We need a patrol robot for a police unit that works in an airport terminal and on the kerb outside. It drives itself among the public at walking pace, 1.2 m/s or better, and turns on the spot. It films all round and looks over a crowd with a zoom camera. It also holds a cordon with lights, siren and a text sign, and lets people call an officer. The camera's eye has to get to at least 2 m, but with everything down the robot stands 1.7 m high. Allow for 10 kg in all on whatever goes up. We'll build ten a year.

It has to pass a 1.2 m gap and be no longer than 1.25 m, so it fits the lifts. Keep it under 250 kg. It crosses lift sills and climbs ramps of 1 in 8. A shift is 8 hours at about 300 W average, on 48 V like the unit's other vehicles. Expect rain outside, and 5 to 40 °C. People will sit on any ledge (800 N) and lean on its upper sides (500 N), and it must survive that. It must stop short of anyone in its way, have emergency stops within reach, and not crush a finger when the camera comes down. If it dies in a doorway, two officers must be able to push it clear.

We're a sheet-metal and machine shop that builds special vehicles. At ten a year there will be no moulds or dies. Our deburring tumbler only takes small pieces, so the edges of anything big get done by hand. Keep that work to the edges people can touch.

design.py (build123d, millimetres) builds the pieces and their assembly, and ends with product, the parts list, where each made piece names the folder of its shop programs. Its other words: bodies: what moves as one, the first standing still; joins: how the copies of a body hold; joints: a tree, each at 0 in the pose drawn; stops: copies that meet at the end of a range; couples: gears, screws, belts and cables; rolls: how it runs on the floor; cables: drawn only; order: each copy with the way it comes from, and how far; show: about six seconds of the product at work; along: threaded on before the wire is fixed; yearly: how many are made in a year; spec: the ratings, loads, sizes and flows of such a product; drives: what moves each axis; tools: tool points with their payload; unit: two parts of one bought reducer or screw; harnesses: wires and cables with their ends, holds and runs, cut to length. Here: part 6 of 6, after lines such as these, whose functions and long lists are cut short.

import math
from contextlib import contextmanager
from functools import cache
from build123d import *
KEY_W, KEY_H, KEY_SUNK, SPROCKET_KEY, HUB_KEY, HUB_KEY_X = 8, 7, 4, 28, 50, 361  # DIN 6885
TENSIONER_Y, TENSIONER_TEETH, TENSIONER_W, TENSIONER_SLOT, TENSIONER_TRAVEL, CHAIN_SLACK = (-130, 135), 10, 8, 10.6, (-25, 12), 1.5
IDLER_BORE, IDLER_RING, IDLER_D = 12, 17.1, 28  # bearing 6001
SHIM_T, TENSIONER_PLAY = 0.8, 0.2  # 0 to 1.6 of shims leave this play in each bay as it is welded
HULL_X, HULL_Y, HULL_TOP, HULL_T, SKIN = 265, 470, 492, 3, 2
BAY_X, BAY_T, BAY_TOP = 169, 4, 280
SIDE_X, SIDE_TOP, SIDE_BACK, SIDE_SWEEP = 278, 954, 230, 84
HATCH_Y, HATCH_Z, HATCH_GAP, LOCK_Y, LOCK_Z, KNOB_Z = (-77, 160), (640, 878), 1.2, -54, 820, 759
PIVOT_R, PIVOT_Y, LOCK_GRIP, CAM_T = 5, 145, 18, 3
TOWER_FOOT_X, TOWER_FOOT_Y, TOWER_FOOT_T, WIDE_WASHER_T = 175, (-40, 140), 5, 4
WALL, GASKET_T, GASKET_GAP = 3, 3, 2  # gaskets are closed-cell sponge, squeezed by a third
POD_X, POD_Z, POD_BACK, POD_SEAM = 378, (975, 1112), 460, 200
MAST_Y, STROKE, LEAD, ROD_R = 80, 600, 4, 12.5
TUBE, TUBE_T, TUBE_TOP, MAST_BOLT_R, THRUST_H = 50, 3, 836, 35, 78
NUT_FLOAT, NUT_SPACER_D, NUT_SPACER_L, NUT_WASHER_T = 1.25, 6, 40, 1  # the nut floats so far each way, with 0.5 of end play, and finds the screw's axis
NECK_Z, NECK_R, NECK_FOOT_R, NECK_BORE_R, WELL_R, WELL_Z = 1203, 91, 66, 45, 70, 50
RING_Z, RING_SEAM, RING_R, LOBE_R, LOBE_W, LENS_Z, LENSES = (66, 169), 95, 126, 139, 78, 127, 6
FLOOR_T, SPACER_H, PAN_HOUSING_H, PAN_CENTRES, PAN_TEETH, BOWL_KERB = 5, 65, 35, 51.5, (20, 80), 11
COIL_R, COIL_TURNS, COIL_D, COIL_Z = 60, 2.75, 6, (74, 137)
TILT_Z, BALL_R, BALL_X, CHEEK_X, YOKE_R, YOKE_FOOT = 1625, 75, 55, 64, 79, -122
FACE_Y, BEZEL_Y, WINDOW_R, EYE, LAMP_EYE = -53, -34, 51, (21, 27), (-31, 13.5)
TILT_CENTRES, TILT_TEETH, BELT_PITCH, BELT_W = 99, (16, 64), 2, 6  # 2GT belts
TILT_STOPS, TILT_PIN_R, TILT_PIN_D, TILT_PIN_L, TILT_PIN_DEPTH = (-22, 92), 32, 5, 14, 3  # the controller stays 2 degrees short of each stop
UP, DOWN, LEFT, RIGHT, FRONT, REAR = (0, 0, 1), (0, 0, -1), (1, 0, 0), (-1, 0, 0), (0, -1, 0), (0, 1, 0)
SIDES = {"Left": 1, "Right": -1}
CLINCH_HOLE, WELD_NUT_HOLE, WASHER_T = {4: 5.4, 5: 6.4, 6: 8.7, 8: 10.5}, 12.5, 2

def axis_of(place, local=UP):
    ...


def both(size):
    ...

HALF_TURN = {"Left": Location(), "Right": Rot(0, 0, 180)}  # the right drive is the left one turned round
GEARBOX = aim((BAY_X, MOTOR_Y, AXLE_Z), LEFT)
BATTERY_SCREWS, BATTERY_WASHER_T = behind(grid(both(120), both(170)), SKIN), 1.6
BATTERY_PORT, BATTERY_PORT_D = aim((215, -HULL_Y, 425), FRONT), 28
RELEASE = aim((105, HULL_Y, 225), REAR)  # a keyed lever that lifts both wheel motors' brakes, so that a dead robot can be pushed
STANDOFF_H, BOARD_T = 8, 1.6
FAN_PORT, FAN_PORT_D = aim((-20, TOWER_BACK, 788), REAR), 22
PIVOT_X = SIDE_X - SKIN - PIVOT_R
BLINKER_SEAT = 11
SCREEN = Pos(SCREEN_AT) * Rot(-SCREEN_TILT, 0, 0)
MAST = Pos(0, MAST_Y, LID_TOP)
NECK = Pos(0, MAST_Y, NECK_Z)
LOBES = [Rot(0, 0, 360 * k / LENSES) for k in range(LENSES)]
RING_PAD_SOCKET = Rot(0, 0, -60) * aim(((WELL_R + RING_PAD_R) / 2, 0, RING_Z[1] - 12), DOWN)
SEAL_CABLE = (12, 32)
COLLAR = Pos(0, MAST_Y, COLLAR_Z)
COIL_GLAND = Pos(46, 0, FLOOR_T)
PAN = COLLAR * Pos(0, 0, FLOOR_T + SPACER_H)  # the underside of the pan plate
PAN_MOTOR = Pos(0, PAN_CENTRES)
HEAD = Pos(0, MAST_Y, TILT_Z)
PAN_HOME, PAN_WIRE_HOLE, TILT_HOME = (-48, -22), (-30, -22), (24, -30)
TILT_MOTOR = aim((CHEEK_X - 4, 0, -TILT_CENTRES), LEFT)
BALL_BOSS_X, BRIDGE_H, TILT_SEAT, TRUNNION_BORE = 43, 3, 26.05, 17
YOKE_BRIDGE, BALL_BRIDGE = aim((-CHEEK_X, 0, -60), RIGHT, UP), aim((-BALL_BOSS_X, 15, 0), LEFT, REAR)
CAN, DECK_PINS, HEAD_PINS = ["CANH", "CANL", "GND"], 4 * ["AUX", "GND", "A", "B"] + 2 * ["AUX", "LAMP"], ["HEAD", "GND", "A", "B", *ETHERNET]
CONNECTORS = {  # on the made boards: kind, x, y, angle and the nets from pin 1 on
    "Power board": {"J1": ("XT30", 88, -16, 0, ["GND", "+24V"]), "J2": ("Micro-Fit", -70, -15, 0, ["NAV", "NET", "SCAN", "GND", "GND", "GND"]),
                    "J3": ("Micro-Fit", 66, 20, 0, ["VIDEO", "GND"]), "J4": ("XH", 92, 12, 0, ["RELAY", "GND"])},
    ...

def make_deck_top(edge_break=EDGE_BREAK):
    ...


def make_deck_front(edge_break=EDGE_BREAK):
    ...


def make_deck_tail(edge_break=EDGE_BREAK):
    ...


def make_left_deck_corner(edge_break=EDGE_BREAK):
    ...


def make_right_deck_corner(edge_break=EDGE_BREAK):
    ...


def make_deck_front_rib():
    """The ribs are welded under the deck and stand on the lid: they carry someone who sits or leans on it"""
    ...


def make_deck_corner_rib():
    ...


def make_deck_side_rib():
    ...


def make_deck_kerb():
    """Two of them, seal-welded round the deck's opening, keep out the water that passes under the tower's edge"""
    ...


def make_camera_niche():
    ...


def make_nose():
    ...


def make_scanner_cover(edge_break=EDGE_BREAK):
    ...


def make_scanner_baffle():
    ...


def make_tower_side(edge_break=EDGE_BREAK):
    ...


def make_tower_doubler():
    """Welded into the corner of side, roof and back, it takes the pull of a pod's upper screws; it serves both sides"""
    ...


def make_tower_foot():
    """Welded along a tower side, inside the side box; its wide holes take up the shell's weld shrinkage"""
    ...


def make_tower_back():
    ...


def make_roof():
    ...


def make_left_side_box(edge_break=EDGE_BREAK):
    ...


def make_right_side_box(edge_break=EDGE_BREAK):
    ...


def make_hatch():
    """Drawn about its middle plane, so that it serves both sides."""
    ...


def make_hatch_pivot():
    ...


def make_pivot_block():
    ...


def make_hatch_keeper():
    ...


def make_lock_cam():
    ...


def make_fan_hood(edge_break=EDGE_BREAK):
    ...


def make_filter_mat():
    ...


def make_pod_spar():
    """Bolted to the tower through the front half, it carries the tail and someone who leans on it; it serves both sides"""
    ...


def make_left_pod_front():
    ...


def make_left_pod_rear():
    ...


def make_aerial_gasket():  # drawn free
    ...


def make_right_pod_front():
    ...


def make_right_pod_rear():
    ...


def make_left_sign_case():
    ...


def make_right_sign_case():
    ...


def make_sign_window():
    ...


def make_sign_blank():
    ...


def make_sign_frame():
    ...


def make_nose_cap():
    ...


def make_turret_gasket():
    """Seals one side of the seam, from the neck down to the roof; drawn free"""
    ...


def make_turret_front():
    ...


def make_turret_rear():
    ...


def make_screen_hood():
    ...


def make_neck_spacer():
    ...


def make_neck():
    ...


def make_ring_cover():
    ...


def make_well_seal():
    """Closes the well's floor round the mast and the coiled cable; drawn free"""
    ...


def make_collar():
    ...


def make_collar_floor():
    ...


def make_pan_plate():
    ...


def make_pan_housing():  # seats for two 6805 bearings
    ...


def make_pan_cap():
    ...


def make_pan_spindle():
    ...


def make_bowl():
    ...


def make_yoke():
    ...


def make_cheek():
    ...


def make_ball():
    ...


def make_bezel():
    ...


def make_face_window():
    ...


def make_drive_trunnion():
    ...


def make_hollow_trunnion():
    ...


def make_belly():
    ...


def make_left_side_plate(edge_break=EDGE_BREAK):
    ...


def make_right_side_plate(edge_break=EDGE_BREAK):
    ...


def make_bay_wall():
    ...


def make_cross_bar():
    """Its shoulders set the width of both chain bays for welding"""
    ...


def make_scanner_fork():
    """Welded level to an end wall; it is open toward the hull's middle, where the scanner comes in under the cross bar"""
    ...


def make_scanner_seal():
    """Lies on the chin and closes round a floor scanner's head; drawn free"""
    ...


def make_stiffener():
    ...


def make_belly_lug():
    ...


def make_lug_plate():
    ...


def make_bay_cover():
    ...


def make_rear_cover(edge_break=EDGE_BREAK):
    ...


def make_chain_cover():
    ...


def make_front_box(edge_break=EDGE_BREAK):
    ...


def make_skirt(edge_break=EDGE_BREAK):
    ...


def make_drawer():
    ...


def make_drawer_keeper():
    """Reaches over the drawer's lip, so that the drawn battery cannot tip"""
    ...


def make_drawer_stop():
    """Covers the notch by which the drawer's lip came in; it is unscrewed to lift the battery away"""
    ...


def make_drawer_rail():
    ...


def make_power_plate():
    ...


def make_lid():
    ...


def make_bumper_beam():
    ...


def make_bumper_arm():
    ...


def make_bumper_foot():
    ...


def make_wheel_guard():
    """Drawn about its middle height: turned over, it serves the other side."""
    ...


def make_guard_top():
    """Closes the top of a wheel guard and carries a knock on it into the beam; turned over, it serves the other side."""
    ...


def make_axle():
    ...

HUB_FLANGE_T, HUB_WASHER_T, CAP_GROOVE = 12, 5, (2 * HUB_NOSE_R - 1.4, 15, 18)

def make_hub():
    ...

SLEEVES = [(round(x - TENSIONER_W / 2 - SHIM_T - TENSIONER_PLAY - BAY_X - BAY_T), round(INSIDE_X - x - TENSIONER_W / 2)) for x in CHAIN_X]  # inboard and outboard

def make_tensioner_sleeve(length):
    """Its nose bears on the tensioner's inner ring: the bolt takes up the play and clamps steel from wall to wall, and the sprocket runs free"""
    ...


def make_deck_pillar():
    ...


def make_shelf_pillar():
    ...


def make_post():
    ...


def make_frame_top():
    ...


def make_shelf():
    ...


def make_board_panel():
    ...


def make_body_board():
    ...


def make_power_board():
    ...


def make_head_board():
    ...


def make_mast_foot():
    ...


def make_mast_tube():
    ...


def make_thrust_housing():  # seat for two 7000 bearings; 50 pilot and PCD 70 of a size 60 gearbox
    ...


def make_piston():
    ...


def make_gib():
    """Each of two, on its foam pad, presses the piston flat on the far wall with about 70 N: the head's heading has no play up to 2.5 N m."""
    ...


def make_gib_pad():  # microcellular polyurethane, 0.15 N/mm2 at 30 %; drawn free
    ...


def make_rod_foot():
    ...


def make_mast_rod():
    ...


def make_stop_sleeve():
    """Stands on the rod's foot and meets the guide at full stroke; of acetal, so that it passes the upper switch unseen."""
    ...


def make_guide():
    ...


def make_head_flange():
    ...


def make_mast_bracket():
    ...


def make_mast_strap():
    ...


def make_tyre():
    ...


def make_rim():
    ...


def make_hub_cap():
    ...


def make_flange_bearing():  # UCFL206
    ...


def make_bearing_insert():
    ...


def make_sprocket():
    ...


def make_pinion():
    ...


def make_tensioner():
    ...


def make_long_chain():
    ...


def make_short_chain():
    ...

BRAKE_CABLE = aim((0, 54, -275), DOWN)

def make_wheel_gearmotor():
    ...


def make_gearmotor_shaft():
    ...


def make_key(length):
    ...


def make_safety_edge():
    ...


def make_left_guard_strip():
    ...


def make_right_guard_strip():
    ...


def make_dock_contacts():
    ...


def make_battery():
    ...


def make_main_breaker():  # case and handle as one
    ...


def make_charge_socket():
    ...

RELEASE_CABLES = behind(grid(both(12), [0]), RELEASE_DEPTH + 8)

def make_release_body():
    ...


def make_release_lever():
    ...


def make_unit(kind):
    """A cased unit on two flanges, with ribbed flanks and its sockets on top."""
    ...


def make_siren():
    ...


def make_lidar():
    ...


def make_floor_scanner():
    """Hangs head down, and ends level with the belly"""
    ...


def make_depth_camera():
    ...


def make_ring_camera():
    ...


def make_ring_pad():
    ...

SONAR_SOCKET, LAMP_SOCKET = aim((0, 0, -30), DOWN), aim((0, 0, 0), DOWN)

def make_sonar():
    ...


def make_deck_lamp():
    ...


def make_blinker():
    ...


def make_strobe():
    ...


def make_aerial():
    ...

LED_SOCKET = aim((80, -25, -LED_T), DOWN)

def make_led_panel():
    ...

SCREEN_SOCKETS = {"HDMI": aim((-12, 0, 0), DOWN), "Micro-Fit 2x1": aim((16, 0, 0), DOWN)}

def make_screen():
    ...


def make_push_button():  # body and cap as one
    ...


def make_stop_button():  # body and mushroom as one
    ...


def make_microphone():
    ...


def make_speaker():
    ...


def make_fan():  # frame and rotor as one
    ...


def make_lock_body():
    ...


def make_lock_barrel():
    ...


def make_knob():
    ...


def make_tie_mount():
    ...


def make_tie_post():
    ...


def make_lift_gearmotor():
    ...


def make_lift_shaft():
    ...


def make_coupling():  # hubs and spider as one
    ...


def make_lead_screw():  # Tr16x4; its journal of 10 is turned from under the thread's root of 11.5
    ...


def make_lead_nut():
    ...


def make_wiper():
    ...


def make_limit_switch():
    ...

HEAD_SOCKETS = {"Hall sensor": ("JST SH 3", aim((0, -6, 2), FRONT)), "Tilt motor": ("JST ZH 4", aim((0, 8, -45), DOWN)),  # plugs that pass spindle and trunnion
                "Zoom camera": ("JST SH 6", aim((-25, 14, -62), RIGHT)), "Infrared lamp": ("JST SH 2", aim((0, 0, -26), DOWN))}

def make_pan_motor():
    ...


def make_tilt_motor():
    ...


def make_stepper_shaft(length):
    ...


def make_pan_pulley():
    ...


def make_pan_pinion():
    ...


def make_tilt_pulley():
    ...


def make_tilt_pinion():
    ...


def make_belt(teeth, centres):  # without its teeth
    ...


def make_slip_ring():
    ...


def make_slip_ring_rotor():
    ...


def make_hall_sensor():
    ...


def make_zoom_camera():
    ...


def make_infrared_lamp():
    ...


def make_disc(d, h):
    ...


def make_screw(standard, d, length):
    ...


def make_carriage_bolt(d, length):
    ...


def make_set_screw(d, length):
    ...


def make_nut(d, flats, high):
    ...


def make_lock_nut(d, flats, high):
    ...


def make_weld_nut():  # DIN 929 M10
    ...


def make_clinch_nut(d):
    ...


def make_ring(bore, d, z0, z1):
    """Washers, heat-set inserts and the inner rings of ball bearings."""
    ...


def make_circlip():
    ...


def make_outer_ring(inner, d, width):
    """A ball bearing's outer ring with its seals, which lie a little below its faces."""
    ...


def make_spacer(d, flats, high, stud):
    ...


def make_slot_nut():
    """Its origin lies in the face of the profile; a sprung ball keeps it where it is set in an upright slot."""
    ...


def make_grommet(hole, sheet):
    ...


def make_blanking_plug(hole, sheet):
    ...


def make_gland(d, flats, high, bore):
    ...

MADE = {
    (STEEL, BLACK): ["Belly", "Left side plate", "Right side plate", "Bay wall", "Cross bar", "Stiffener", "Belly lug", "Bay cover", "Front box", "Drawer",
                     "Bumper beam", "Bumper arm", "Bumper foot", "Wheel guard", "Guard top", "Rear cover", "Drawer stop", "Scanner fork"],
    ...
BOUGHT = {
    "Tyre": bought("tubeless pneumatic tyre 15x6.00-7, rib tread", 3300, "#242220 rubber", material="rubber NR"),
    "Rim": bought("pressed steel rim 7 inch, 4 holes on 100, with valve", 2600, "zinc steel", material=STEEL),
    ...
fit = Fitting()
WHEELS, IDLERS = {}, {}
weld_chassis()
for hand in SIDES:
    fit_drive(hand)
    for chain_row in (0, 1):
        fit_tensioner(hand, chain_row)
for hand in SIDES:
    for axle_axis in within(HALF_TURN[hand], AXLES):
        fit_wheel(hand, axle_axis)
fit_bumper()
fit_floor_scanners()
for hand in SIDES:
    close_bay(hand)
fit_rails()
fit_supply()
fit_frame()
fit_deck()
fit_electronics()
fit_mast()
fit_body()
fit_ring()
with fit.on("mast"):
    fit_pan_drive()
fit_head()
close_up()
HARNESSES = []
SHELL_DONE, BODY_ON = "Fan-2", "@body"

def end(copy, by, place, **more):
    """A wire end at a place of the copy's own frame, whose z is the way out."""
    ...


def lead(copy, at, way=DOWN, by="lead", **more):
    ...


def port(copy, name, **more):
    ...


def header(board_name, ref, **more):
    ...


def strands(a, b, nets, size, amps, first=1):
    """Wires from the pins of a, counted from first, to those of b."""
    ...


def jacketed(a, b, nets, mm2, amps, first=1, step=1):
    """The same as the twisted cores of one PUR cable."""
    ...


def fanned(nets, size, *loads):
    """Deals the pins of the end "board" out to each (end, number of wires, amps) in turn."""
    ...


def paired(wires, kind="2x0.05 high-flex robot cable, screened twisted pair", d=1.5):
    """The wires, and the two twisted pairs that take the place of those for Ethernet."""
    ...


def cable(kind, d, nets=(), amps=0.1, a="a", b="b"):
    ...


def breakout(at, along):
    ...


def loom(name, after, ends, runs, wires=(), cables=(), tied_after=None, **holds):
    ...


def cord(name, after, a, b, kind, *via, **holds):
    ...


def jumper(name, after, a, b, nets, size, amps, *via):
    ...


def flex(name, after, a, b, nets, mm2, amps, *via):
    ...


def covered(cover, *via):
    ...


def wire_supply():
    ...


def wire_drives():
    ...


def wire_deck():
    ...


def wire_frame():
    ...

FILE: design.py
def wire_shell():
    pins = CONNECTORS["Body board"]
    pods = [{"blinker": lead(f"Blinker-{k}", (0, 0, -BLINKER_SEAT - 12)), "strobe": end(f"Strobe-{k}", "JST XH 2", LAMP_SOCKET, after=f"Strobe-{k}")} for k in (1, 2)]

    def pod_runs(side):
        s = SIDES[side]
        return [covered("braid", "board", 405, (s * 92, 140, 800), (s * 100, 160, 1030), f"{side} roof"), [f"{side} roof", 185, (s * 112, 65, 1055), (s * 148, 98, 1030), "pod"],
                ["pod", 80, "blinker"], ["pod", 115, "strobe"]]

    loom("Left shell loom", SHELL_DONE, {"board": header("Body board", "J7", after=BODY_ON), **pods[0], "sign": end("LED panel-1", "JST XH 4", LED_SOCKET),
                                         "call": lead("Call button-1", (0, 0, -32))},
         [*pod_runs("Left"), ["Left roof", 230, (90, 15, 1062), (80, -10, 1095), (80, -4, 1135), "sign"],
          ["Left roof", 220, "call button", 335, (112, -165, 1040), (50, -225, 975), (20, -255, 915), "call"]],
         cables=fanned(pins["J7"][4], 0.34, ("blinker", 2, 0.5), ("strobe", 2, 0.5), ("sign", 4, 1.3), ("call", 2, 0.01)), pod=breakout((205, 85, 1030), (1, -1, 0)))
    loom("Right shell loom", SHELL_DONE, {"board": header("Body board", "J8", after=BODY_ON), **pods[1], "screen": end("Screen-1", "Micro-Fit 2x1", SCREEN_SOCKETS["Micro-Fit 2x1"])},
         [*pod_runs("Right"), ["Right roof", 325, (-60, 190, 1075), (16, 215, 1065), (16, 280, 1050), "screen"]],
         cables=fanned(pins["J8"][4], 0.34, ("blinker", 2, 0.5), ("strobe", 2, 0.5), ("screen", 2, 0.7)), pod=breakout((-205, 85, 1030), (-1, -1, 0)))
    loom("Fans", BODY_ON, {"board": header("Body board", "J9"), **{f"fan {k}": lead(f"Fan-{k}", (0, -40, 15), FRONT) for k in (1, 2)}},
         [["board", 135, (-48, 168, 770), (-24, 204, 788), FAN_PORT.position, "fork"], ["fork", 65, "fan 1"], ["fork", 100, "fan 2"]],
         cables=fanned(pins["J9"][4], 0.14, ("fan 1", 2, 0.2), ("fan 2", 2, 0.2)), fork=breakout((FAN_PORT * Pos(0, 0, 12)).position, REAR))
    loom("Stop buttons", SHELL_DONE, {**{f"button {k}": lead(f"Stop button-{k}", (0, 0, -36)) for k in (1, 2)}, "button 3": lead("Reset button-1", (0, 0, -32)),
                                      **{name: port("Safety relay-1", name, after=BODY_ON) for name in ("stop 1", "stop 2", "reset")}},
         [["button 1", 450, (205, 300, 1035), (205, 150, 1030), (148, 112, 1020), (126, 100, 998), "Left wall", 265, (110, 25, 975), (70, 60, 945), (45, 85, 870), "stops"],
          ["button 2", 450, (-205, 300, 1035), (-205, 150, 1030), (-148, 112, 1020), (-126, 100, 998), "Right wall", 340, (-110, 25, 975), (-70, 55, 945), (-25, 35, 915), (30, 35, 895), (40, 72, 855), "stops"],
          ["button 3", 270, (30, 165, 985), (56, 130, 930), (52, 86, 870), "stops"],
          ["stops", 215, "fork"], ["fork", 72, "stop 1"], ["fork", 72, "stop 2"], ["fork", 70, "reset"]],
         cables=[line for k in (1, 2) for line in jacketed(f"button {k}", f"stop {k}", [f"STOP{k}{c}" for c in "ABCD"], 0.25, 0.1)]
         + jacketed("button 3", "reset", ["RESETA", "RESETB"], 0.25, 0.1), tied_after={"stops": BODY_ON}, fork=breakout((100, 5, 640), (0.3, -0.2, -1)))
    flex("Nose stop", SHELL_DONE, lead("Stop button-3", (0, 0, -36)), port("Safety relay-1", "stop 3", after=BODY_ON), [f"STOP3{c}" for c in "ABCD"], 0.25, 0.1,
         570, (22, -205, 965), (55, -110, 880), (78, -25, 760))
    flex("Left speaker", BODY_ON, lead("Speaker-1", (0, 0, -42), by="solder"), port("Amplifier-1", "1"), ["SPEAKER+", "SPEAKER-"], 0.25, 1.1,
           380, (170, 80, 800), (90, 40, 700), "speaker", 195, (-75, 25, 620))
    flex("Right speaker", BODY_ON, lead("Speaker-2", (0, 0, -42), by="solder"), port("Amplifier-1", "2"), ["SPEAKER+", "SPEAKER-"], 0.25, 1.1,
           415, (-170, 100, 800), (-122, 50, 660))
    coax, stud = cable("coax RG174", 2.8), (0, 0, -16)
    cord("Left aerial", BODY_ON, lead("Aerial-1", stud), port("Router-1", "aerial 1"), coax,
         625, (245, 310, 1055), (205, 140, 1045), (148, 112, 1040), (108, 90, 990), (106, 45, 920), "Left post", 175, (102, -120, 750))
    cord("Right aerial", BODY_ON, lead("Aerial-2", stud), port("Router-1", "aerial 2"), coax,
         615, (-245, 310, 1055), (-205, 140, 1045), (-148, 112, 1040), (-108, 90, 990), (-106, 45, 920), "Right post", 300, (-70, -110, 810), (25, -140, 780))
    cord("Screen picture", BODY_ON, port("Video computer-1", "hdmi", after="@frame top"), end("Screen-1", "HDMI", SCREEN_SOCKETS["HDMI"], exit=axis_of(SCREEN, FRONT)),
         cable("HDMI cable", 4.5), 430, (-64, 20, 1066), (-52, 150, 1055), (-14, 236, 1058))
    cord("Line out", "Limit switch-2", port("Video computer-1", "line"), port("Amplifier-1", "line"), cable("screened audio cable", 3),
         405, (-90, -50, 1058), (-100, 2, 990), (-102, 0, 920), "line", 230)
    cord("Microphone", BODY_ON, lead("Microphone-1", (0, 0, 12), UP), port("Video computer-1", "mic"), cable("screened audio cable", 2.5), 245, (-10, -235, 960), (-20, -190, 1045))
    cameras = {f"camera {k}": lead(f"Ring camera-{k}", (0, -15, -14), FRONT) for k in range(1, LENSES + 1)}
    inputs = {f"input {k}": port("Video computer-1", f"camera {k}") for k in range(1, LENSES + 1)}
    drops = [(240, -4, -36), (255, 20, -34), (285, 37, -10), (325, -35, 20), (280, -37, -4), (250, -22, -33)]  # free length, way past the mast
    loom("Ring cameras", "@neck", {**cameras, **inputs},
         [run for turn, camera, socket_name, (upper, x, y) in zip(LOBES, cameras, inputs, drops) for run in (
             [camera, upper, (NECK * turn * Pos(0, -WELL_R - 10, 56)).position, (NECK * Pos(1.4 * x, 1.4 * y + 15 * (y > 0), 30)).position, (NECK * Pos(x, y, -10)).position,
              (NECK * Pos(0.8 * x, -36, -50)).position, "cameras"], ["cameras", 185, (inputs[socket_name]["at"].X / 2, 15, 1062), socket_name])],
         cables=[cable("coax RG178", 1.8, a=a, b=b) for a, b in zip(cameras, inputs)])
    flex("Ring pad", "@neck", end("Ring pad-1", "JST PH 2", RING_PAD_SOCKET), port("Safety relay-1", "ring"), ["RING", "RING0"], 0.14, 0.01,
         340, *[(NECK * Pos(p)).position for p in ((40, -70, 56), (33, -46, 28), (27, -29, -10))], "ring 1", 345, (62, 66, 990), (75, 55, 925), "ring 2", 235)


def wire_head():
    pins, gland = CONNECTORS["Head board"], COLLAR * COIL_GLAND
    steps = round(8 * COIL_TURNS)
    coil = [(NECK * Rot(0, 0, 90 + 45 * k) * Pos(min(COIL_R, 46 * k), 0, COIL_Z[0] + (COIL_Z[1] - COIL_Z[0]) * k / steps)).position for k in range(1, steps)]
    tails, pairs = paired(strands("b", "head", HEAD_PINS, "0.25 mm2", 2), "2x0.25 twisted pair", 2.6)
    loom("Coiled cable", "Head board-1", {"a": header("Body board", "J10"), "b": {"by": "strip", "at": (gland * Pos(0, 0, 31)).position, "along": UP, "body": "mast"},
                                          "head": header("Head board", "J1", fitted_in_place=True)},
         [["a", 130, "head 1", 255, "head 2", 220, (16, 113, 1190), (NECK * Pos(*SEAL_CABLE, WELL_Z)).position, "head 3", 1000, *coil, "gland", 21, "b", 75, (44, 60, 1428), "head"]],
         tails, [cable("8x0.25 coiled PUR robot cable, twisted pairs", COIL_D, HEAD_PINS, 2), *pairs],
         tied_after=dict.fromkeys(("head 1", "head 2", "head 3"), "Limit switch-2"), gland={"by": "Gland M16-1", "at": (gland * Pos(0, 0, 10)).position, "along": UP})
    after, nets, fine = "@pan drive", pins["J4"][4], "AWG28 PTFE"
    jumper("Pan motor", after, lead("Pan motor-1", (-21, 0, -30), RIGHT), header("Head board", "J2"), pins["J2"][4], "AWG26", 1, 135, (-50, 100, 1415), (-56, 50, 1420))
    jumper("Pan home", "Hall sensor-1", end("Hall sensor-1", *HEAD_SOCKETS["Hall sensor"]), header("Head board", "J3", after=after), pins["J3"][4], "AWG28", 0.01,
           125, (-40, 42, 1488), (PAN * Pos(*PAN_WIRE_HOLE, 28)).position, (PAN * Pos(*PAN_WIRE_HOLE, -8)).position)
    loom("Slip ring", after, {"a": lead("Slip ring-1", (0, 0, -5), pitch=0.8), "b": header("Head board", "J4")}, [["a", 105, (0, 68, 1394), (0, 45, 1399), (0, 33, 1422), "b"]],
         *paired(strands("a", "b", nets, fine, 0.7)))

    def halves(other, out):
        """Two inline pairs in the yoke's foot, which are joined through its rear window while the head is held above the bowl."""
        return {name: {"by": f"PicoBlade {count}", "at": (0, MAST_Y + 48, TILT_Z + YOKE_FOOT + z), "out": out, "row": REAR, "body": "pan", "mates": f"{other}.{name}",
                       "after": "@head"} for name, count, z in (("drive", 7, 15), ("picture", 8, 27))}

    loom("Rotor leads", after, {"rotor": lead("Slip ring rotor-1", (0, 0, 27), UP), **halves("Tilt loom", LEFT)},
         [["rotor", 105, (0, MAST_Y, 1500), "fork"], ["fork", 60, (32, MAST_Y + 40, 1519), "drive"], ["fork", 60, (32, MAST_Y + 40, 1529), "picture"]],
         *paired(strands("rotor", "drive", nets[:7], fine, 0.7) + strands("rotor", "picture", nets[7:], fine, 0.4, 8)), fork=breakout((8, MAST_Y + 22, 1524), (1, 1, 0)))
    loom("Tilt loom", "Hollow trunnion-1",
         {**halves("Rotor leads", RIGHT), "home": end("Hall sensor-2", *HEAD_SOCKETS["Hall sensor"]),
          **{name: end(f"{unit}-1", *HEAD_SOCKETS[unit]) for name, unit in (("motor", "Tilt motor"), ("camera", "Zoom camera"), ("lamp", "Infrared lamp"))}},
         [["drive", 50, "floor"], ["picture", 47, "floor"], ["floor", 70, (-25, MAST_Y, 1534), "motor"], ["floor", 85, (-62, MAST_Y, 1526), "flank"], ["flank", 40, "home"],
          ["flank", 105, (-71, MAST_Y, TILT_Z - 12), (-62, MAST_Y, TILT_Z), (-42, MAST_Y, TILT_Z), "ball"], ["ball", 65, "camera"], ["ball", 95, "lamp"]],
         *paired(strands("drive", "home", nets[:3], fine, 0.01) + strands("drive", "motor", nets[3:7], fine, 0.7, 4)
                 + strands("picture", "camera", nets[7:13], fine, 0.4) + strands("picture", "lamp", nets[13:], fine, 0.2, 7)),
         floor=breakout((-36, MAST_Y + 24, 1524), (-0.3, -1, 0)),
         **{name: {"tie": host, "at": (HEAD * bridge * Pos(0, 0, BRIDGE_H + 1.7)).position, "along": axis_of(bridge, LEFT)}
            for name, host, bridge in (("flank", "Yoke-1", YOKE_BRIDGE), ("ball", "Ball-1", BALL_BRIDGE))})


wire_supply()
wire_drives()
wire_deck()
wire_frame()
wire_shell()
wire_head()


def copies(name, piece):
    return [place * piece for place in fit.places[name]]


if __name__ == "__main__":
    assembly = Compound(children=[
        *copies("Belly", make_belly()),  # Belly
        *copies("Clinch nut M6", make_clinch_nut(6)),  # Clinch nut M6
        *copies("Clinch nut M5", make_clinch_nut(5)),  # Clinch nut M5
        *copies("Clinch nut M4", make_clinch_nut(4)),  # Clinch nut M4
        *copies("Weld nut M10", make_weld_nut()),  # Weld nut M10
        *copies("Scanner fork", make_scanner_fork()),  # Scanner fork
        *copies("Bay wall", make_bay_wall()),  # Bay wall
        *copies("Left side plate", make_left_side_plate()),  # Left side plate
        *copies("Right side plate", make_right_side_plate()),  # Right side plate
        *copies("Cross bar", make_cross_bar()),  # Cross bar
        *copies("Stiffener", make_stiffener()),  # Stiffener

        *copies("Belly lug", make_belly_lug()),  # Belly lug
        *copies("Lug plate", make_lug_plate()),  # Lug plate
        *copies("Button screw M5x8", make_screw("ISO7380", 5, 8)),  # Button screw M5x8
        *copies("Tie mount", make_tie_mount()),  # Tie mount
        *copies("Flange bearing", make_flange_bearing()),  # Flange bearing
        *copies("Bearing insert", make_bearing_insert()),  # Bearing insert
        *copies("Bolt M14x40", make_screw("ISO4017", 14, 40)),  # Bolt M14x40
        *copies("Nut M14", make_lock_nut(14, 21, 12.8)),  # Nut M14
        *copies("Axle", make_axle()),  # Axle
        *copies("Sprocket key", make_key(SPROCKET_KEY)),  # Sprocket key
        *copies("Sprocket", make_sprocket()),  # Sprocket
        *copies("Set screw M6x6", make_set_screw(6, 6)),  # Set screw M6x6
        *copies("Set screw M6x10", make_set_screw(6, 10)),  # Set screw M6x10
        *copies("Wheel gearmotor", make_wheel_gearmotor()),  # Wheel gearmotor
        *copies("Gearmotor shaft", make_gearmotor_shaft()),  # Gearmotor shaft
        *copies("Cap screw M6x16", make_screw("ISO4762", 6, 16)),  # Cap screw M6x16
        *copies("Pinion", make_pinion()),  # Pinion
        *copies("Long chain", make_long_chain()),  # Long chain
        *copies("Short chain", make_short_chain()),  # Short chain
        *copies("Hub key", make_key(HUB_KEY)),  # Hub key
        *copies("Hub", make_hub()),  # Hub
        *copies("Cap screw M12x35", make_screw("ISO4762", 12, 35)),  # Cap screw M12x35
        *copies("Hub washer", make_ring(13, 35, 0, HUB_WASHER_T)),  # Hub washer
        *copies("Bolt M12x25", make_screw("ISO4017", 12, 25)),  # Bolt M12x25
        *copies("Rim", make_rim()),  # Rim
        *copies("Tyre", make_tyre()),  # Tyre
        *copies("Nut M12", make_lock_nut(12, 18, 10.8)),  # Nut M12
        *copies("Hub cap", make_hub_cap()),  # Hub cap
        *copies("Dock contacts", make_dock_contacts()),  # Dock contacts
        *copies("Button screw M6x30", make_screw("ISO7380", 6, 30)),  # Button screw M6x30
        *copies("Gland M12", make_gland(12, 15, 22, 5)),  # Gland M12
        *copies("Gland nut", make_nut(12, 18, 6)),  # Gland nut
        *copies("Bumper beam", make_bumper_beam()),  # Bumper beam
        *copies("Bumper arm", make_bumper_arm()),  # Bumper arm
        *copies("Bumper foot", make_bumper_foot()),  # Bumper foot
        *copies("Wheel guard", make_wheel_guard()),  # Wheel guard
        *copies("Guard top", make_guard_top()),  # Guard top
        *copies("Safety edge", make_safety_edge()),  # Safety edge
        *copies("Left guard strip", make_left_guard_strip()),  # Left guard strip
        *copies("Right guard strip", make_right_guard_strip()),  # Right guard strip
        *copies("Scanner seal", make_scanner_seal()),  # Scanner seal
        *copies("Floor scanner", make_floor_scanner()),  # Floor scanner
        *copies("Tie post", make_tie_post()),  # Tie post
        *copies("Cap screw M5x12", make_screw("ISO4762", 5, 12)),  # Cap screw M5x12
        *copies("Bolt M10x25", make_screw("ISO4017", 10, 25)),  # Bolt M10x25
        *copies("Nut M10", make_lock_nut(10, 16, 8.4)),  # Nut M10
        *copies("Tensioner", make_tensioner()),  # Tensioner
        *copies("Tensioner inner ring", make_ring(IDLER_BORE, IDLER_RING, *both(TENSIONER_W / 2))),  # Tensioner inner ring
        *copies("Tensioner shim", make_ring(IDLER_BORE, 18, 0, SHIM_T)),  # Tensioner shim
        *copies("Tensioner sleeve 16", make_tensioner_sleeve(SLEEVES[0][0])),  # Tensioner sleeve 16
        *copies("Tensioner sleeve 64", make_tensioner_sleeve(SLEEVES[0][1])),  # Tensioner sleeve 64
        *copies("Tensioner sleeve 37", make_tensioner_sleeve(SLEEVES[1][0])),  # Tensioner sleeve 37
        *copies("Tensioner sleeve 43", make_tensioner_sleeve(SLEEVES[1][1])),  # Tensioner sleeve 43
        *copies("Tensioner bolt", make_carriage_bolt(10, 110)),  # Tensioner bolt
        *copies("Washer M10", make_ring(10.5, 20, 0, WASHER_T)),  # Washer M10
        *copies("Bay cover", make_bay_cover()),  # Bay cover
        *copies("Button screw M5x10", make_screw("ISO7380", 5, 10)),  # Button screw M5x10
        *copies("Chain cover", make_chain_cover()),  # Chain cover
        *copies("Charge fuses", make_unit("Charge fuses")),  # Charge fuses
        *copies("Battery grommet", make_grommet(BATTERY_PORT_D, HULL_T)),  # Battery grommet
        *copies("Power plate", make_power_plate()),  # Power plate
        *copies("Wheel driver", make_unit("Wheel driver")),  # Wheel driver
        *copies("Mast driver", make_unit("Mast driver")),  # Mast driver
        *copies("Fuse block", make_unit("Fuse block")),  # Fuse block
        *copies("Converter", make_unit("Converter")),  # Converter
        *copies("Contactor", make_unit("Contactor")),  # Contactor
        *copies("Cap screw M4x8", make_screw("ISO4762", 4, 8)),  # Cap screw M4x8
        *copies("Main breaker", make_main_breaker()),  # Main breaker
        *copies("Button screw M4x12", make_screw("ISO7380", 4, 12)),  # Button screw M4x12
        *copies("Charge socket", make_charge_socket()),  # Charge socket
        *copies("Release body", make_release_body()),  # Release body
        *copies("Release lever", make_release_lever()),  # Release lever
        *copies("Drawer rail", make_drawer_rail()),  # Drawer rail
        *copies("Countersunk screw M5x16", make_screw("ISO10642", 5, 16)),  # Countersunk screw M5x16
        *copies("Drawer keeper", make_drawer_keeper()),  # Drawer keeper
        *copies("Lid", make_lid()),  # Lid
        *copies("Clinch nut M8", make_clinch_nut(8)),  # Clinch nut M8
        *copies("Safety relay", make_unit("Safety relay")),  # Safety relay
        *copies("Amplifier", make_unit("Amplifier")),  # Amplifier
        *copies("Inertial unit", make_unit("Inertial unit")),  # Inertial unit
        *copies("Siren", make_siren()),  # Siren
        *copies("Post", make_post()),  # Post
        *copies("Deck pillar", make_deck_pillar()),  # Deck pillar
        *copies("Shelf pillar", make_shelf_pillar()),  # Shelf pillar
        *copies("Cap screw M8x20", make_screw("ISO4762", 8, 20)),  # Cap screw M8x20
        *copies("Slot nut", make_slot_nut()),  # Slot nut
        *copies("Skirt", make_skirt()),  # Skirt
        *copies("Button screw M6x16", make_screw("ISO7380", 6, 16)),  # Button screw M6x16
        *copies("Deck top", make_deck_top()),  # Deck top
        *copies("Deck front", make_deck_front()),  # Deck front
        *copies("Deck tail", make_deck_tail()),  # Deck tail
        *copies("Left deck corner", make_left_deck_corner()),  # Left deck corner
        *copies("Right deck corner", make_right_deck_corner()),  # Right deck corner
        *copies("Deck front rib", make_deck_front_rib()),  # Deck front rib
        *copies("Deck corner rib", make_deck_corner_rib()),  # Deck corner rib
        *copies("Deck side rib", make_deck_side_rib()),  # Deck side rib
        *copies("Deck kerb", make_deck_kerb()),  # Deck kerb
        *copies("Camera niche", make_camera_niche()),  # Camera niche
        *copies("Depth camera", make_depth_camera()),  # Depth camera
        *copies("Button screw M3x8", make_screw("ISO7380", 3, 8)),  # Button screw M3x8
        *copies("Sonar", make_sonar()),  # Sonar
        *copies("Thin nut M16", make_nut(16, 24, 8)),  # Thin nut M16
        *copies("Deck lamp", make_deck_lamp()),  # Deck lamp
        *copies("Button screw M8x16", make_screw("ISO7380", 8, 16)),  # Button screw M8x16
        *copies("Shelf", make_shelf()),  # Shelf
        *copies("Navigation computer", make_unit("Navigation computer")),  # Navigation computer
        *copies("Router", make_unit("Router")),  # Router
        *copies("Lidar", make_lidar()),  # Lidar
        *copies("Cap screw M5x16", make_screw("ISO4762", 5, 16)),  # Cap screw M5x16
        *copies("Scanner baffle", make_scanner_baffle()),  # Scanner baffle
        *copies("Board panel", make_board_panel()),  # Board panel
        *copies("Board standoff", make_spacer(3, 5.5, STANDOFF_H, 4)),  # Board standoff
        *copies("Body board", make_body_board()),  # Body board
        *copies("Button screw M3x6", make_screw("ISO7380", 3, 6)),  # Button screw M3x6
        *copies("Power board", make_power_board()),  # Power board
        *copies("Button screw M6x12", make_screw("ISO7380", 6, 12)),  # Button screw M6x12
        *copies("Thrust housing", make_thrust_housing()),  # Thrust housing
        *copies("Thrust outer ring", make_outer_ring(15.1, 26, 8)),  # Thrust outer ring
        *copies("Thrust inner ring", make_ring(10, 15.1, 0, 8)),  # Thrust inner ring
        *copies("Lead screw", make_lead_screw()),  # Lead screw
        *copies("Bearing nut", make_nut(10, 16, 5)),  # Bearing nut
        *copies("Coupling", make_coupling()),  # Coupling
        *copies("Lift gearmotor", make_lift_gearmotor()),  # Lift gearmotor
        *copies("Lift shaft", make_lift_shaft()),  # Lift shaft
        *copies("Set screw M5x6", make_set_screw(5, 6)),  # Set screw M5x6
        *copies("Mast foot", make_mast_foot()),  # Mast foot
        *copies("Mast tube", make_mast_tube()),  # Mast tube
        *copies("Rod foot", make_rod_foot()),  # Rod foot
        *copies("Mast rod", make_mast_rod()),  # Mast rod
        *copies("Piston", make_piston()),  # Piston
        *copies("Gib pad", make_gib_pad()),  # Gib pad
        *copies("Gib", make_gib()),  # Gib
        *copies("Lead nut", make_lead_nut()),  # Lead nut
        *copies("Nut spacer", make_ring(4.3, NUT_SPACER_D, -NUT_SPACER_L, 0)),  # Nut spacer
        *copies("Wide washer M4", make_ring(4.3, 12, 0, NUT_WASHER_T)),  # Wide washer M4
        *copies("Cap screw M4x50", make_screw("ISO4762", 4, 50)),  # Cap screw M4x50
        *copies("Stop sleeve", make_stop_sleeve()),  # Stop sleeve
        *copies("Well seal", make_well_seal()),  # Well seal
        *copies("Guide", make_guide()),  # Guide
        *copies("Wiper", make_wiper()),  # Wiper
        *copies("Head flange", make_head_flange()),  # Head flange
        *copies("Flange pin", make_ring(3.8, 6.04, 0, 40)),  # Flange pin
        *copies("Frame top", make_frame_top()),  # Frame top
        *copies("Video computer", make_unit("Video computer")),  # Video computer
        *copies("Mast bracket", make_mast_bracket()),  # Mast bracket
        *copies("Strap spacer", make_ring(5.3, 10, 0, TUBE)),  # Strap spacer
        *copies("Mast strap", make_mast_strap()),  # Mast strap
        *copies("Cap screw M5x65", make_screw("ISO4762", 5, 65)),  # Cap screw M5x65
        *copies("Limit switch", make_limit_switch()),  # Limit switch
        *copies("Thin nut M8", make_nut(8, 13, 4)),  # Thin nut M8
        *copies("Roof", make_roof()),  # Roof
        *copies("Tower side", make_tower_side()),  # Tower side
        *copies("Tower back", make_tower_back()),  # Tower back
        *copies("Tower doubler", make_tower_doubler()),  # Tower doubler
        *copies("Nose", make_nose()),  # Nose
        *copies("Left side box", make_left_side_box()),  # Left side box
        *copies("Right side box", make_right_side_box()),  # Right side box
        *copies("Fan grommet", make_grommet(FAN_PORT_D, SKIN)),  # Fan grommet
        *copies("Speaker", make_speaker()),  # Speaker
        *copies("Button screw M4x8", make_screw("ISO7380", 4, 8)),  # Button screw M4x8
        *copies("Pivot block", make_pivot_block()),  # Pivot block
        *copies("Hatch keeper", make_hatch_keeper()),  # Hatch keeper
        *copies("Hatch", make_hatch()),  # Hatch
        *copies("Hatch pivot", make_hatch_pivot()),  # Hatch pivot
        *copies("Lock body", make_lock_body()),  # Lock body
        *copies("Lock barrel", make_lock_barrel()),  # Lock barrel
        *copies("Knob", make_knob()),  # Knob
        *copies("Hatch pin", make_disc(5, 30)),  # Hatch pin
        *copies("Lock cam", make_lock_cam()),  # Lock cam
        *copies("Cam washer", make_ring(4.3, 12, 0, 1)),  # Cam washer
        *copies("Left pod front", make_left_pod_front()),  # Left pod front
        *copies("Insert M5", make_ring(5, 6, -8, 0)),  # Insert M5
        *copies("Blinker", make_blinker()),  # Blinker
        *copies("Tapping screw 2.9x9.5", make_screw("TAPPING", 2.9, 9.5)),  # Tapping screw 2.9x9.5
        *copies("Strobe", make_strobe()),  # Strobe
        *copies("Left pod rear", make_left_pod_rear()),  # Left pod rear
        *copies("Aerial", make_aerial()),  # Aerial
        *copies("Aerial gasket", make_aerial_gasket()),  # Aerial gasket
        *copies("Pod spar", make_pod_spar()),  # Pod spar
        *copies("Button screw M5x12", make_screw("ISO7380", 5, 12)),  # Button screw M5x12
        *copies("Button screw M5x16", make_screw("ISO7380", 5, 16)),  # Button screw M5x16
        *copies("Insert M3", make_ring(3, 4, -6, 0)),  # Insert M3
        *copies("Countersunk screw M3x10", make_screw("ISO10642", 3, 10)),  # Countersunk screw M3x10
        *copies("Right pod front", make_right_pod_front()),  # Right pod front
        *copies("Right pod rear", make_right_pod_rear()),  # Right pod rear
        *copies("Left sign case", make_left_sign_case()),  # Left sign case
        *copies("Right sign case", make_right_sign_case()),  # Right sign case
        *copies("Sign window", make_sign_window()),  # Sign window
        *copies("Sign blank", make_sign_blank()),  # Sign blank
        *copies("Sign frame", make_sign_frame()),  # Sign frame
        *copies("Nose cap", make_nose_cap()),  # Nose cap
        *copies("Turret front", make_turret_front()),  # Turret front
        *copies("Turret gasket", make_turret_gasket()),  # Turret gasket
        *copies("Turret rear", make_turret_rear()),  # Turret rear
        *copies("Tapping screw 3.5x13", make_screw("TAPPING", 3.5, 13)),  # Tapping screw 3.5x13
        *copies("Insert M4", make_ring(4, 5, -8, 0)),  # Insert M4
        *copies("Screen hood", make_screen_hood()),  # Screen hood
        *copies("Screen", make_screen()),  # Screen
        *copies("Button screw M4x10", make_screw("ISO7380", 4, 10)),  # Button screw M4x10
        *copies("Call button", make_push_button()),  # Call button
        *copies("Stop button", make_stop_button()),  # Stop button
        *copies("Reset button", make_push_button()),  # Reset button
        *copies("Button nut", make_nut(22, 26, 4)),  # Button nut
        *copies("Microphone", make_microphone()),  # Microphone
        *copies("Fan", make_fan()),  # Fan
        *copies("Cap screw M4x30", make_screw("ISO4762", 4, 30)),  # Cap screw M4x30
        *copies("Tower foot", make_tower_foot()),  # Tower foot
        *copies("Wide washer M8", make_ring(8.4, 23, 0, WIDE_WASHER_T)),  # Wide washer M8
        *copies("Cap screw M8x25", make_screw("ISO4762", 8, 25)),  # Cap screw M8x25
        *copies("Neck spacer", make_neck_spacer()),  # Neck spacer
        *copies("Neck", make_neck()),  # Neck
        *copies("Ring camera", make_ring_camera()),  # Ring camera
        *copies("Cap screw M4x20", make_screw("ISO4762", 4, 20)),  # Cap screw M4x20
        *copies("Ring cover", make_ring_cover()),  # Ring cover
        *copies("Ring pad", make_ring_pad()),  # Ring pad
        *copies("Blanking plug", make_blanking_plug(9, WALL)),  # Blanking plug
        *copies("Collar floor", make_collar_floor()),  # Collar floor
        *copies("Gland M16", make_gland(16, 19, 25, COIL_D)),  # Gland M16
        *copies("Head board", make_head_board()),  # Head board
        *copies("Pan spacer", make_spacer(4, 8, SPACER_H, 5)),  # Pan spacer
        *copies("Pan housing", make_pan_housing()),  # Pan housing
        *copies("Pan outer ring", make_outer_ring(28.8, 37, 7)),  # Pan outer ring
        *copies("Pan inner ring", make_ring(25, 28.8, 0, 7)),  # Pan inner ring
        *copies("Pan spindle", make_pan_spindle()),  # Pan spindle
        *copies("Bearing spacer", make_ring(25.1, 28.5, 0, 10)),  # Bearing spacer
        *copies("Circlip", make_circlip()),  # Circlip
        *copies("Pan cap", make_pan_cap()),  # Pan cap
        *copies("Slip ring", make_slip_ring()),  # Slip ring
        *copies("Slip ring rotor", make_slip_ring_rotor()),  # Slip ring rotor
        *copies("Cap screw M2.5x5", make_screw("ISO4762", 2.5, 5)),  # Cap screw M2.5x5
        *copies("Pan plate", make_pan_plate()),  # Pan plate
        *copies("Pan motor", make_pan_motor()),  # Pan motor
        *copies("Pan motor shaft", make_stepper_shaft(23)),  # Pan motor shaft
        *copies("Cap screw M3x8", make_screw("ISO4762", 3, 8)),  # Cap screw M3x8
        *copies("Pan pulley", make_pan_pulley()),  # Pan pulley
        *copies("Set screw M3x5", make_set_screw(3, 5)),  # Set screw M3x5
        *copies("Pan pinion", make_pan_pinion()),  # Pan pinion
        *copies("Pan belt", make_belt(PAN_TEETH, PAN_CENTRES)),  # Pan belt
        *copies("Collar", make_collar()),  # Collar
        *copies("Bowl", make_bowl()),  # Bowl
        *copies("Hall sensor", make_hall_sensor()),  # Hall sensor
        *copies("Yoke", make_yoke()),  # Yoke
        *copies("Magnet", make_disc(6, 3)),  # Magnet
        *copies("Tilt motor", make_tilt_motor()),  # Tilt motor
        *copies("Tilt motor shaft", make_stepper_shaft(18)),  # Tilt motor shaft
        *copies("Cap screw M2.5x6", make_screw("ISO4762", 2.5, 6)),  # Cap screw M2.5x6
        *copies("Ball", make_ball()),  # Ball
        *copies("Tilt outer ring", make_outer_ring(19.9, 26, 5)),  # Tilt outer ring
        *copies("Tilt inner ring", make_ring(17, 19.9, 0, 5)),  # Tilt inner ring
        *copies("Drive trunnion", make_drive_trunnion()),  # Drive trunnion
        *copies("Hollow trunnion", make_hollow_trunnion()),  # Hollow trunnion
        *copies("Tilt stop pin", make_disc(TILT_PIN_D, TILT_PIN_L)),  # Tilt stop pin
        *copies("Tilt pulley", make_tilt_pulley()),  # Tilt pulley
        *copies("Bezel", make_bezel()),  # Bezel
        *copies("Zoom camera", make_zoom_camera()),  # Zoom camera
        *copies("Infrared lamp", make_infrared_lamp()),  # Infrared lamp
        *copies("Tapping screw 2.9x13", make_screw("TAPPING", 2.9, 13)),  # Tapping screw 2.9x13
        *copies("Face window", make_face_window()),  # Face window
        *copies("Lens glass", make_disc(2 * EYE[1] - 1, 2)),  # Lens glass
        *copies("Lamp glass", make_disc(2 * LAMP_EYE[1] - 1, 2)),  # Lamp glass
        *copies("Tilt pinion", make_tilt_pinion()),  # Tilt pinion
        *copies("Tilt belt", make_belt(TILT_TEETH, TILT_CENTRES)),  # Tilt belt
        *copies("Cheek", make_cheek()),  # Cheek
        *copies("Cap screw M4x10", make_screw("ISO4762", 4, 10)),  # Cap screw M4x10
        *copies("LED panel", make_led_panel()),  # LED panel
        *copies("Scanner cover", make_scanner_cover()),  # Scanner cover
        *copies("Fan hood", make_fan_hood()),  # Fan hood
        *copies("Filter mat", make_filter_mat()),  # Filter mat
        *copies("Rear cover", make_rear_cover()),  # Rear cover
        *copies("Drawer", make_drawer()),  # Drawer
        *copies("Battery", make_battery()),  # Battery
        *copies("Washer M6", make_ring(6.4, 12, 0, BATTERY_WASHER_T)),  # Washer M6
        *copies("Drawer stop", make_drawer_stop()),  # Drawer stop
        *copies("Front box", make_front_box()),  # Front box
    ])


def hinge(name, on, at, axis, **more):
    return {"name": name, "type": "hinge", "on": on, "moves": name, "at": at, "axis": axis, **more}


def brake_cable(side):
    """The Bowden cable from a gearmotor's brake, along the far bay wall, to the release lever"""
    s = SIDES[side]
    brake, lever = HALF_TURN[side] * GEARBOX * BRAKE_CABLE, RELEASE * RELEASE_CABLES[s > 0]
    wall = [["frame", (-s * (BAY_X - 15), y, brake.position.Z + 4), REAR] for y in (brake.position.Y + 55, 230)]
    return {"d": 5, "finish": "black rubber", "through": [["frame", brake.position, axis_of(brake)], *wall, ["frame", lever.position, REAR]]}


HATCH_SWING = round(2 * math.degrees(math.atan2(HATCH_Y[1] - PIVOT_Y, SIDE_X - PIVOT_X)) - 0.1, 1)

product = {
    "name": "Police patrol robot",
    "yearly": 10,
    "pieces": {**{name: {"folder": name.lower().replace(" ", "_"), "material": material, "finish": finish}
                  for (material, finish), names in MADE.items() for name in names},
               **{name: piece for name, piece in BOUGHT.items() if name in fit.places}},
    "bodies": fit.bodies,
    "joins": fit.joins,
    "joints": [
        *[hinge(name, "frame", place.position, LEFT) for name, (place, _) in WHEELS.items()],
        *[hinge(f"{side.lower()} drive", "frame", (turn * GEARBOX).position, LEFT) for side, turn in HALF_TURN.items()],
        *[hinge(name, "frame", place.position, LEFT) for name, (place, *_) in IDLERS.items()],
        hinge("brake release", "frame", RELEASE.position, REAR, range=[0, 90], holds_by=["Release body-1", "Release lever-1"]),
        {"name": "mast", "type": "slide", "on": "frame", "moves": "mast", "at": MAST.position, "axis": UP, "range": [0, STROKE]},
        hinge("mast screw", "frame", MAST.position, UP),
        hinge("pan", "mast", PAN.position, UP, range=[-180, 180]),
        hinge("pan rotor", "mast", (PAN * PAN_MOTOR).position, UP),
        hinge("tilt", "pan", HEAD.position, RIGHT, range=TILT_STOPS),
        hinge("tilt rotor", "pan", (HEAD * TILT_MOTOR).position, RIGHT),
        *[joint for k, (side, s) in enumerate(SIDES.items(), 1) for joint in (
            hinge(f"{side.lower()} hatch", "frame", (s * PIVOT_X, PIVOT_Y, HATCH_Z[0]), (0, 0, s), range=[0, HATCH_SWING], holds_by="hand", after={f"{side.lower()} lock": 90}),
            hinge(f"{side.lower()} lock", f"{side.lower()} hatch", (s * SIDE_X, LOCK_Y, LOCK_Z), LEFT, range=[0, 90], holds_by=[f"Lock body-{k}", f"Lock barrel-{k}"]))],
    ],
    "stops": [{"joint": "mast", "at": 0, "between": ["Head flange-1", "Guide-1"]}, {"joint": "mast", "at": STROKE, "between": ["Stop sleeve-1", "Guide-1"]},
              *[{"joint": "tilt", "at": at, "between": ["Ball-1", "Tilt stop pin-1"]} for at in TILT_STOPS],
              *[{"joint": f"{side.lower()} hatch", "at": at, "between": [f"Hatch-{k}", other]}
                for k, side in enumerate(SIDES, 1) for at, other in ((0, f"Hatch keeper-{k}"), (HATCH_SWING, f"{side} side box-1"))]],
    "couples": [
        {"follows": "left drive", "drive": "left front wheel", "between": ["Pinion-1", "Sprocket-1"], "belt": "Long chain-1"},
        {"follows": "left rear wheel", "drive": "left drive", "between": ["Sprocket-2", "Pinion-1"], "belt": "Short chain-1"},
        {"follows": "right drive", "drive": "right front wheel", "between": ["Pinion-2", "Sprocket-4"], "belt": "Short chain-2"},
        {"follows": "right rear wheel", "drive": "right drive", "between": ["Sprocket-3", "Pinion-2"], "belt": "Long chain-2"},
        *[{"follows": name, "drive": drive, "between": [idler, pinion], "belt": links, "crossed": True} for name, (_, drive, idler, pinion, links) in IDLERS.items()],
        {"follows": "mast screw", "drive": "mast", "ratio": -360 / LEAD, "between": ["Lead screw-1", "Lead nut-1"], "unit": True},
        {"follows": "pan rotor", "drive": "pan", "between": ["Pan pinion-1", "Pan pulley-1"], "belt": "Pan belt-1"},
        {"follows": "tilt rotor", "drive": "tilt", "between": ["Tilt pinion-1", "Tilt pulley-1"], "belt": "Tilt belt-1"},
    ],
    "rolls": {"along": FRONT, "wheels": [[name, tyre] for name, (_, tyre) in WHEELS.items()]},
    "drives": [
        *[{"joint": f"{side.lower()} front wheel", "by": [f"Wheel gearmotor-{k}", f"Gearmotor shaft-{k}"], "rated": 115, "peak": 220, "speed": 420, "brake": True}
          for k, side in enumerate(SIDES, 1)],
        # Thread friction and the motor's brake hold the screw. It could push 990 N; the driver limits it to these, and to 100 N downward, where collar and ring close.
        {"joint": "mast", "by": ["Lift gearmotor-1", "Lift shaft-1"], "rated": 300, "peak": 600, "speed": 40, "brake": True},
        {"joint": "pan", "by": ["Pan motor-1", "Pan motor shaft-1"], "rated": 1, "peak": 1.5, "speed": 100},
        {"joint": "tilt", "by": ["Tilt motor-1", "Tilt motor shaft-1"], "rated": 0.35, "peak": 0.45, "speed": 60},
    ],
    "tools": [{"on": "Head flange-1", "at": COLLAR.position, "payload_kg": 10}],
    "cables": [brake_cable(side) for side in SIDES],
    "harnesses": HARNESSES,
    "order": fit.steps,
    "show": [{"move": {"roll": 700}, "seconds": 1.3}, {"light": True, "seconds": 0.3}, {"move": {"mast": STROKE}, "seconds": 2},
             {"move": {"pan": 90, "tilt": 40}, "seconds": 1.1}, {"move": {"pan": -40, "tilt": -20}, "seconds": 1.5}],
    # The watts are the mean of a patrol; the drives may draw 2500. The loads are someone who sits on the deck or leans on a pod.
    "spec": {"grams": 200000, "size": [None, None, 1700], "volts": 48, "watts": 300, "run_hours": 8,
             "loads": [{"on": "Left deck corner-1", "newtons": 800, "way": DOWN}, {"on": "Deck front-1", "newtons": 800, "way": DOWN},
                       {"on": "Left pod rear-1", "newtons": 500, "way": DOWN, "at": (330, 410, POD_Z[1])}]},
}
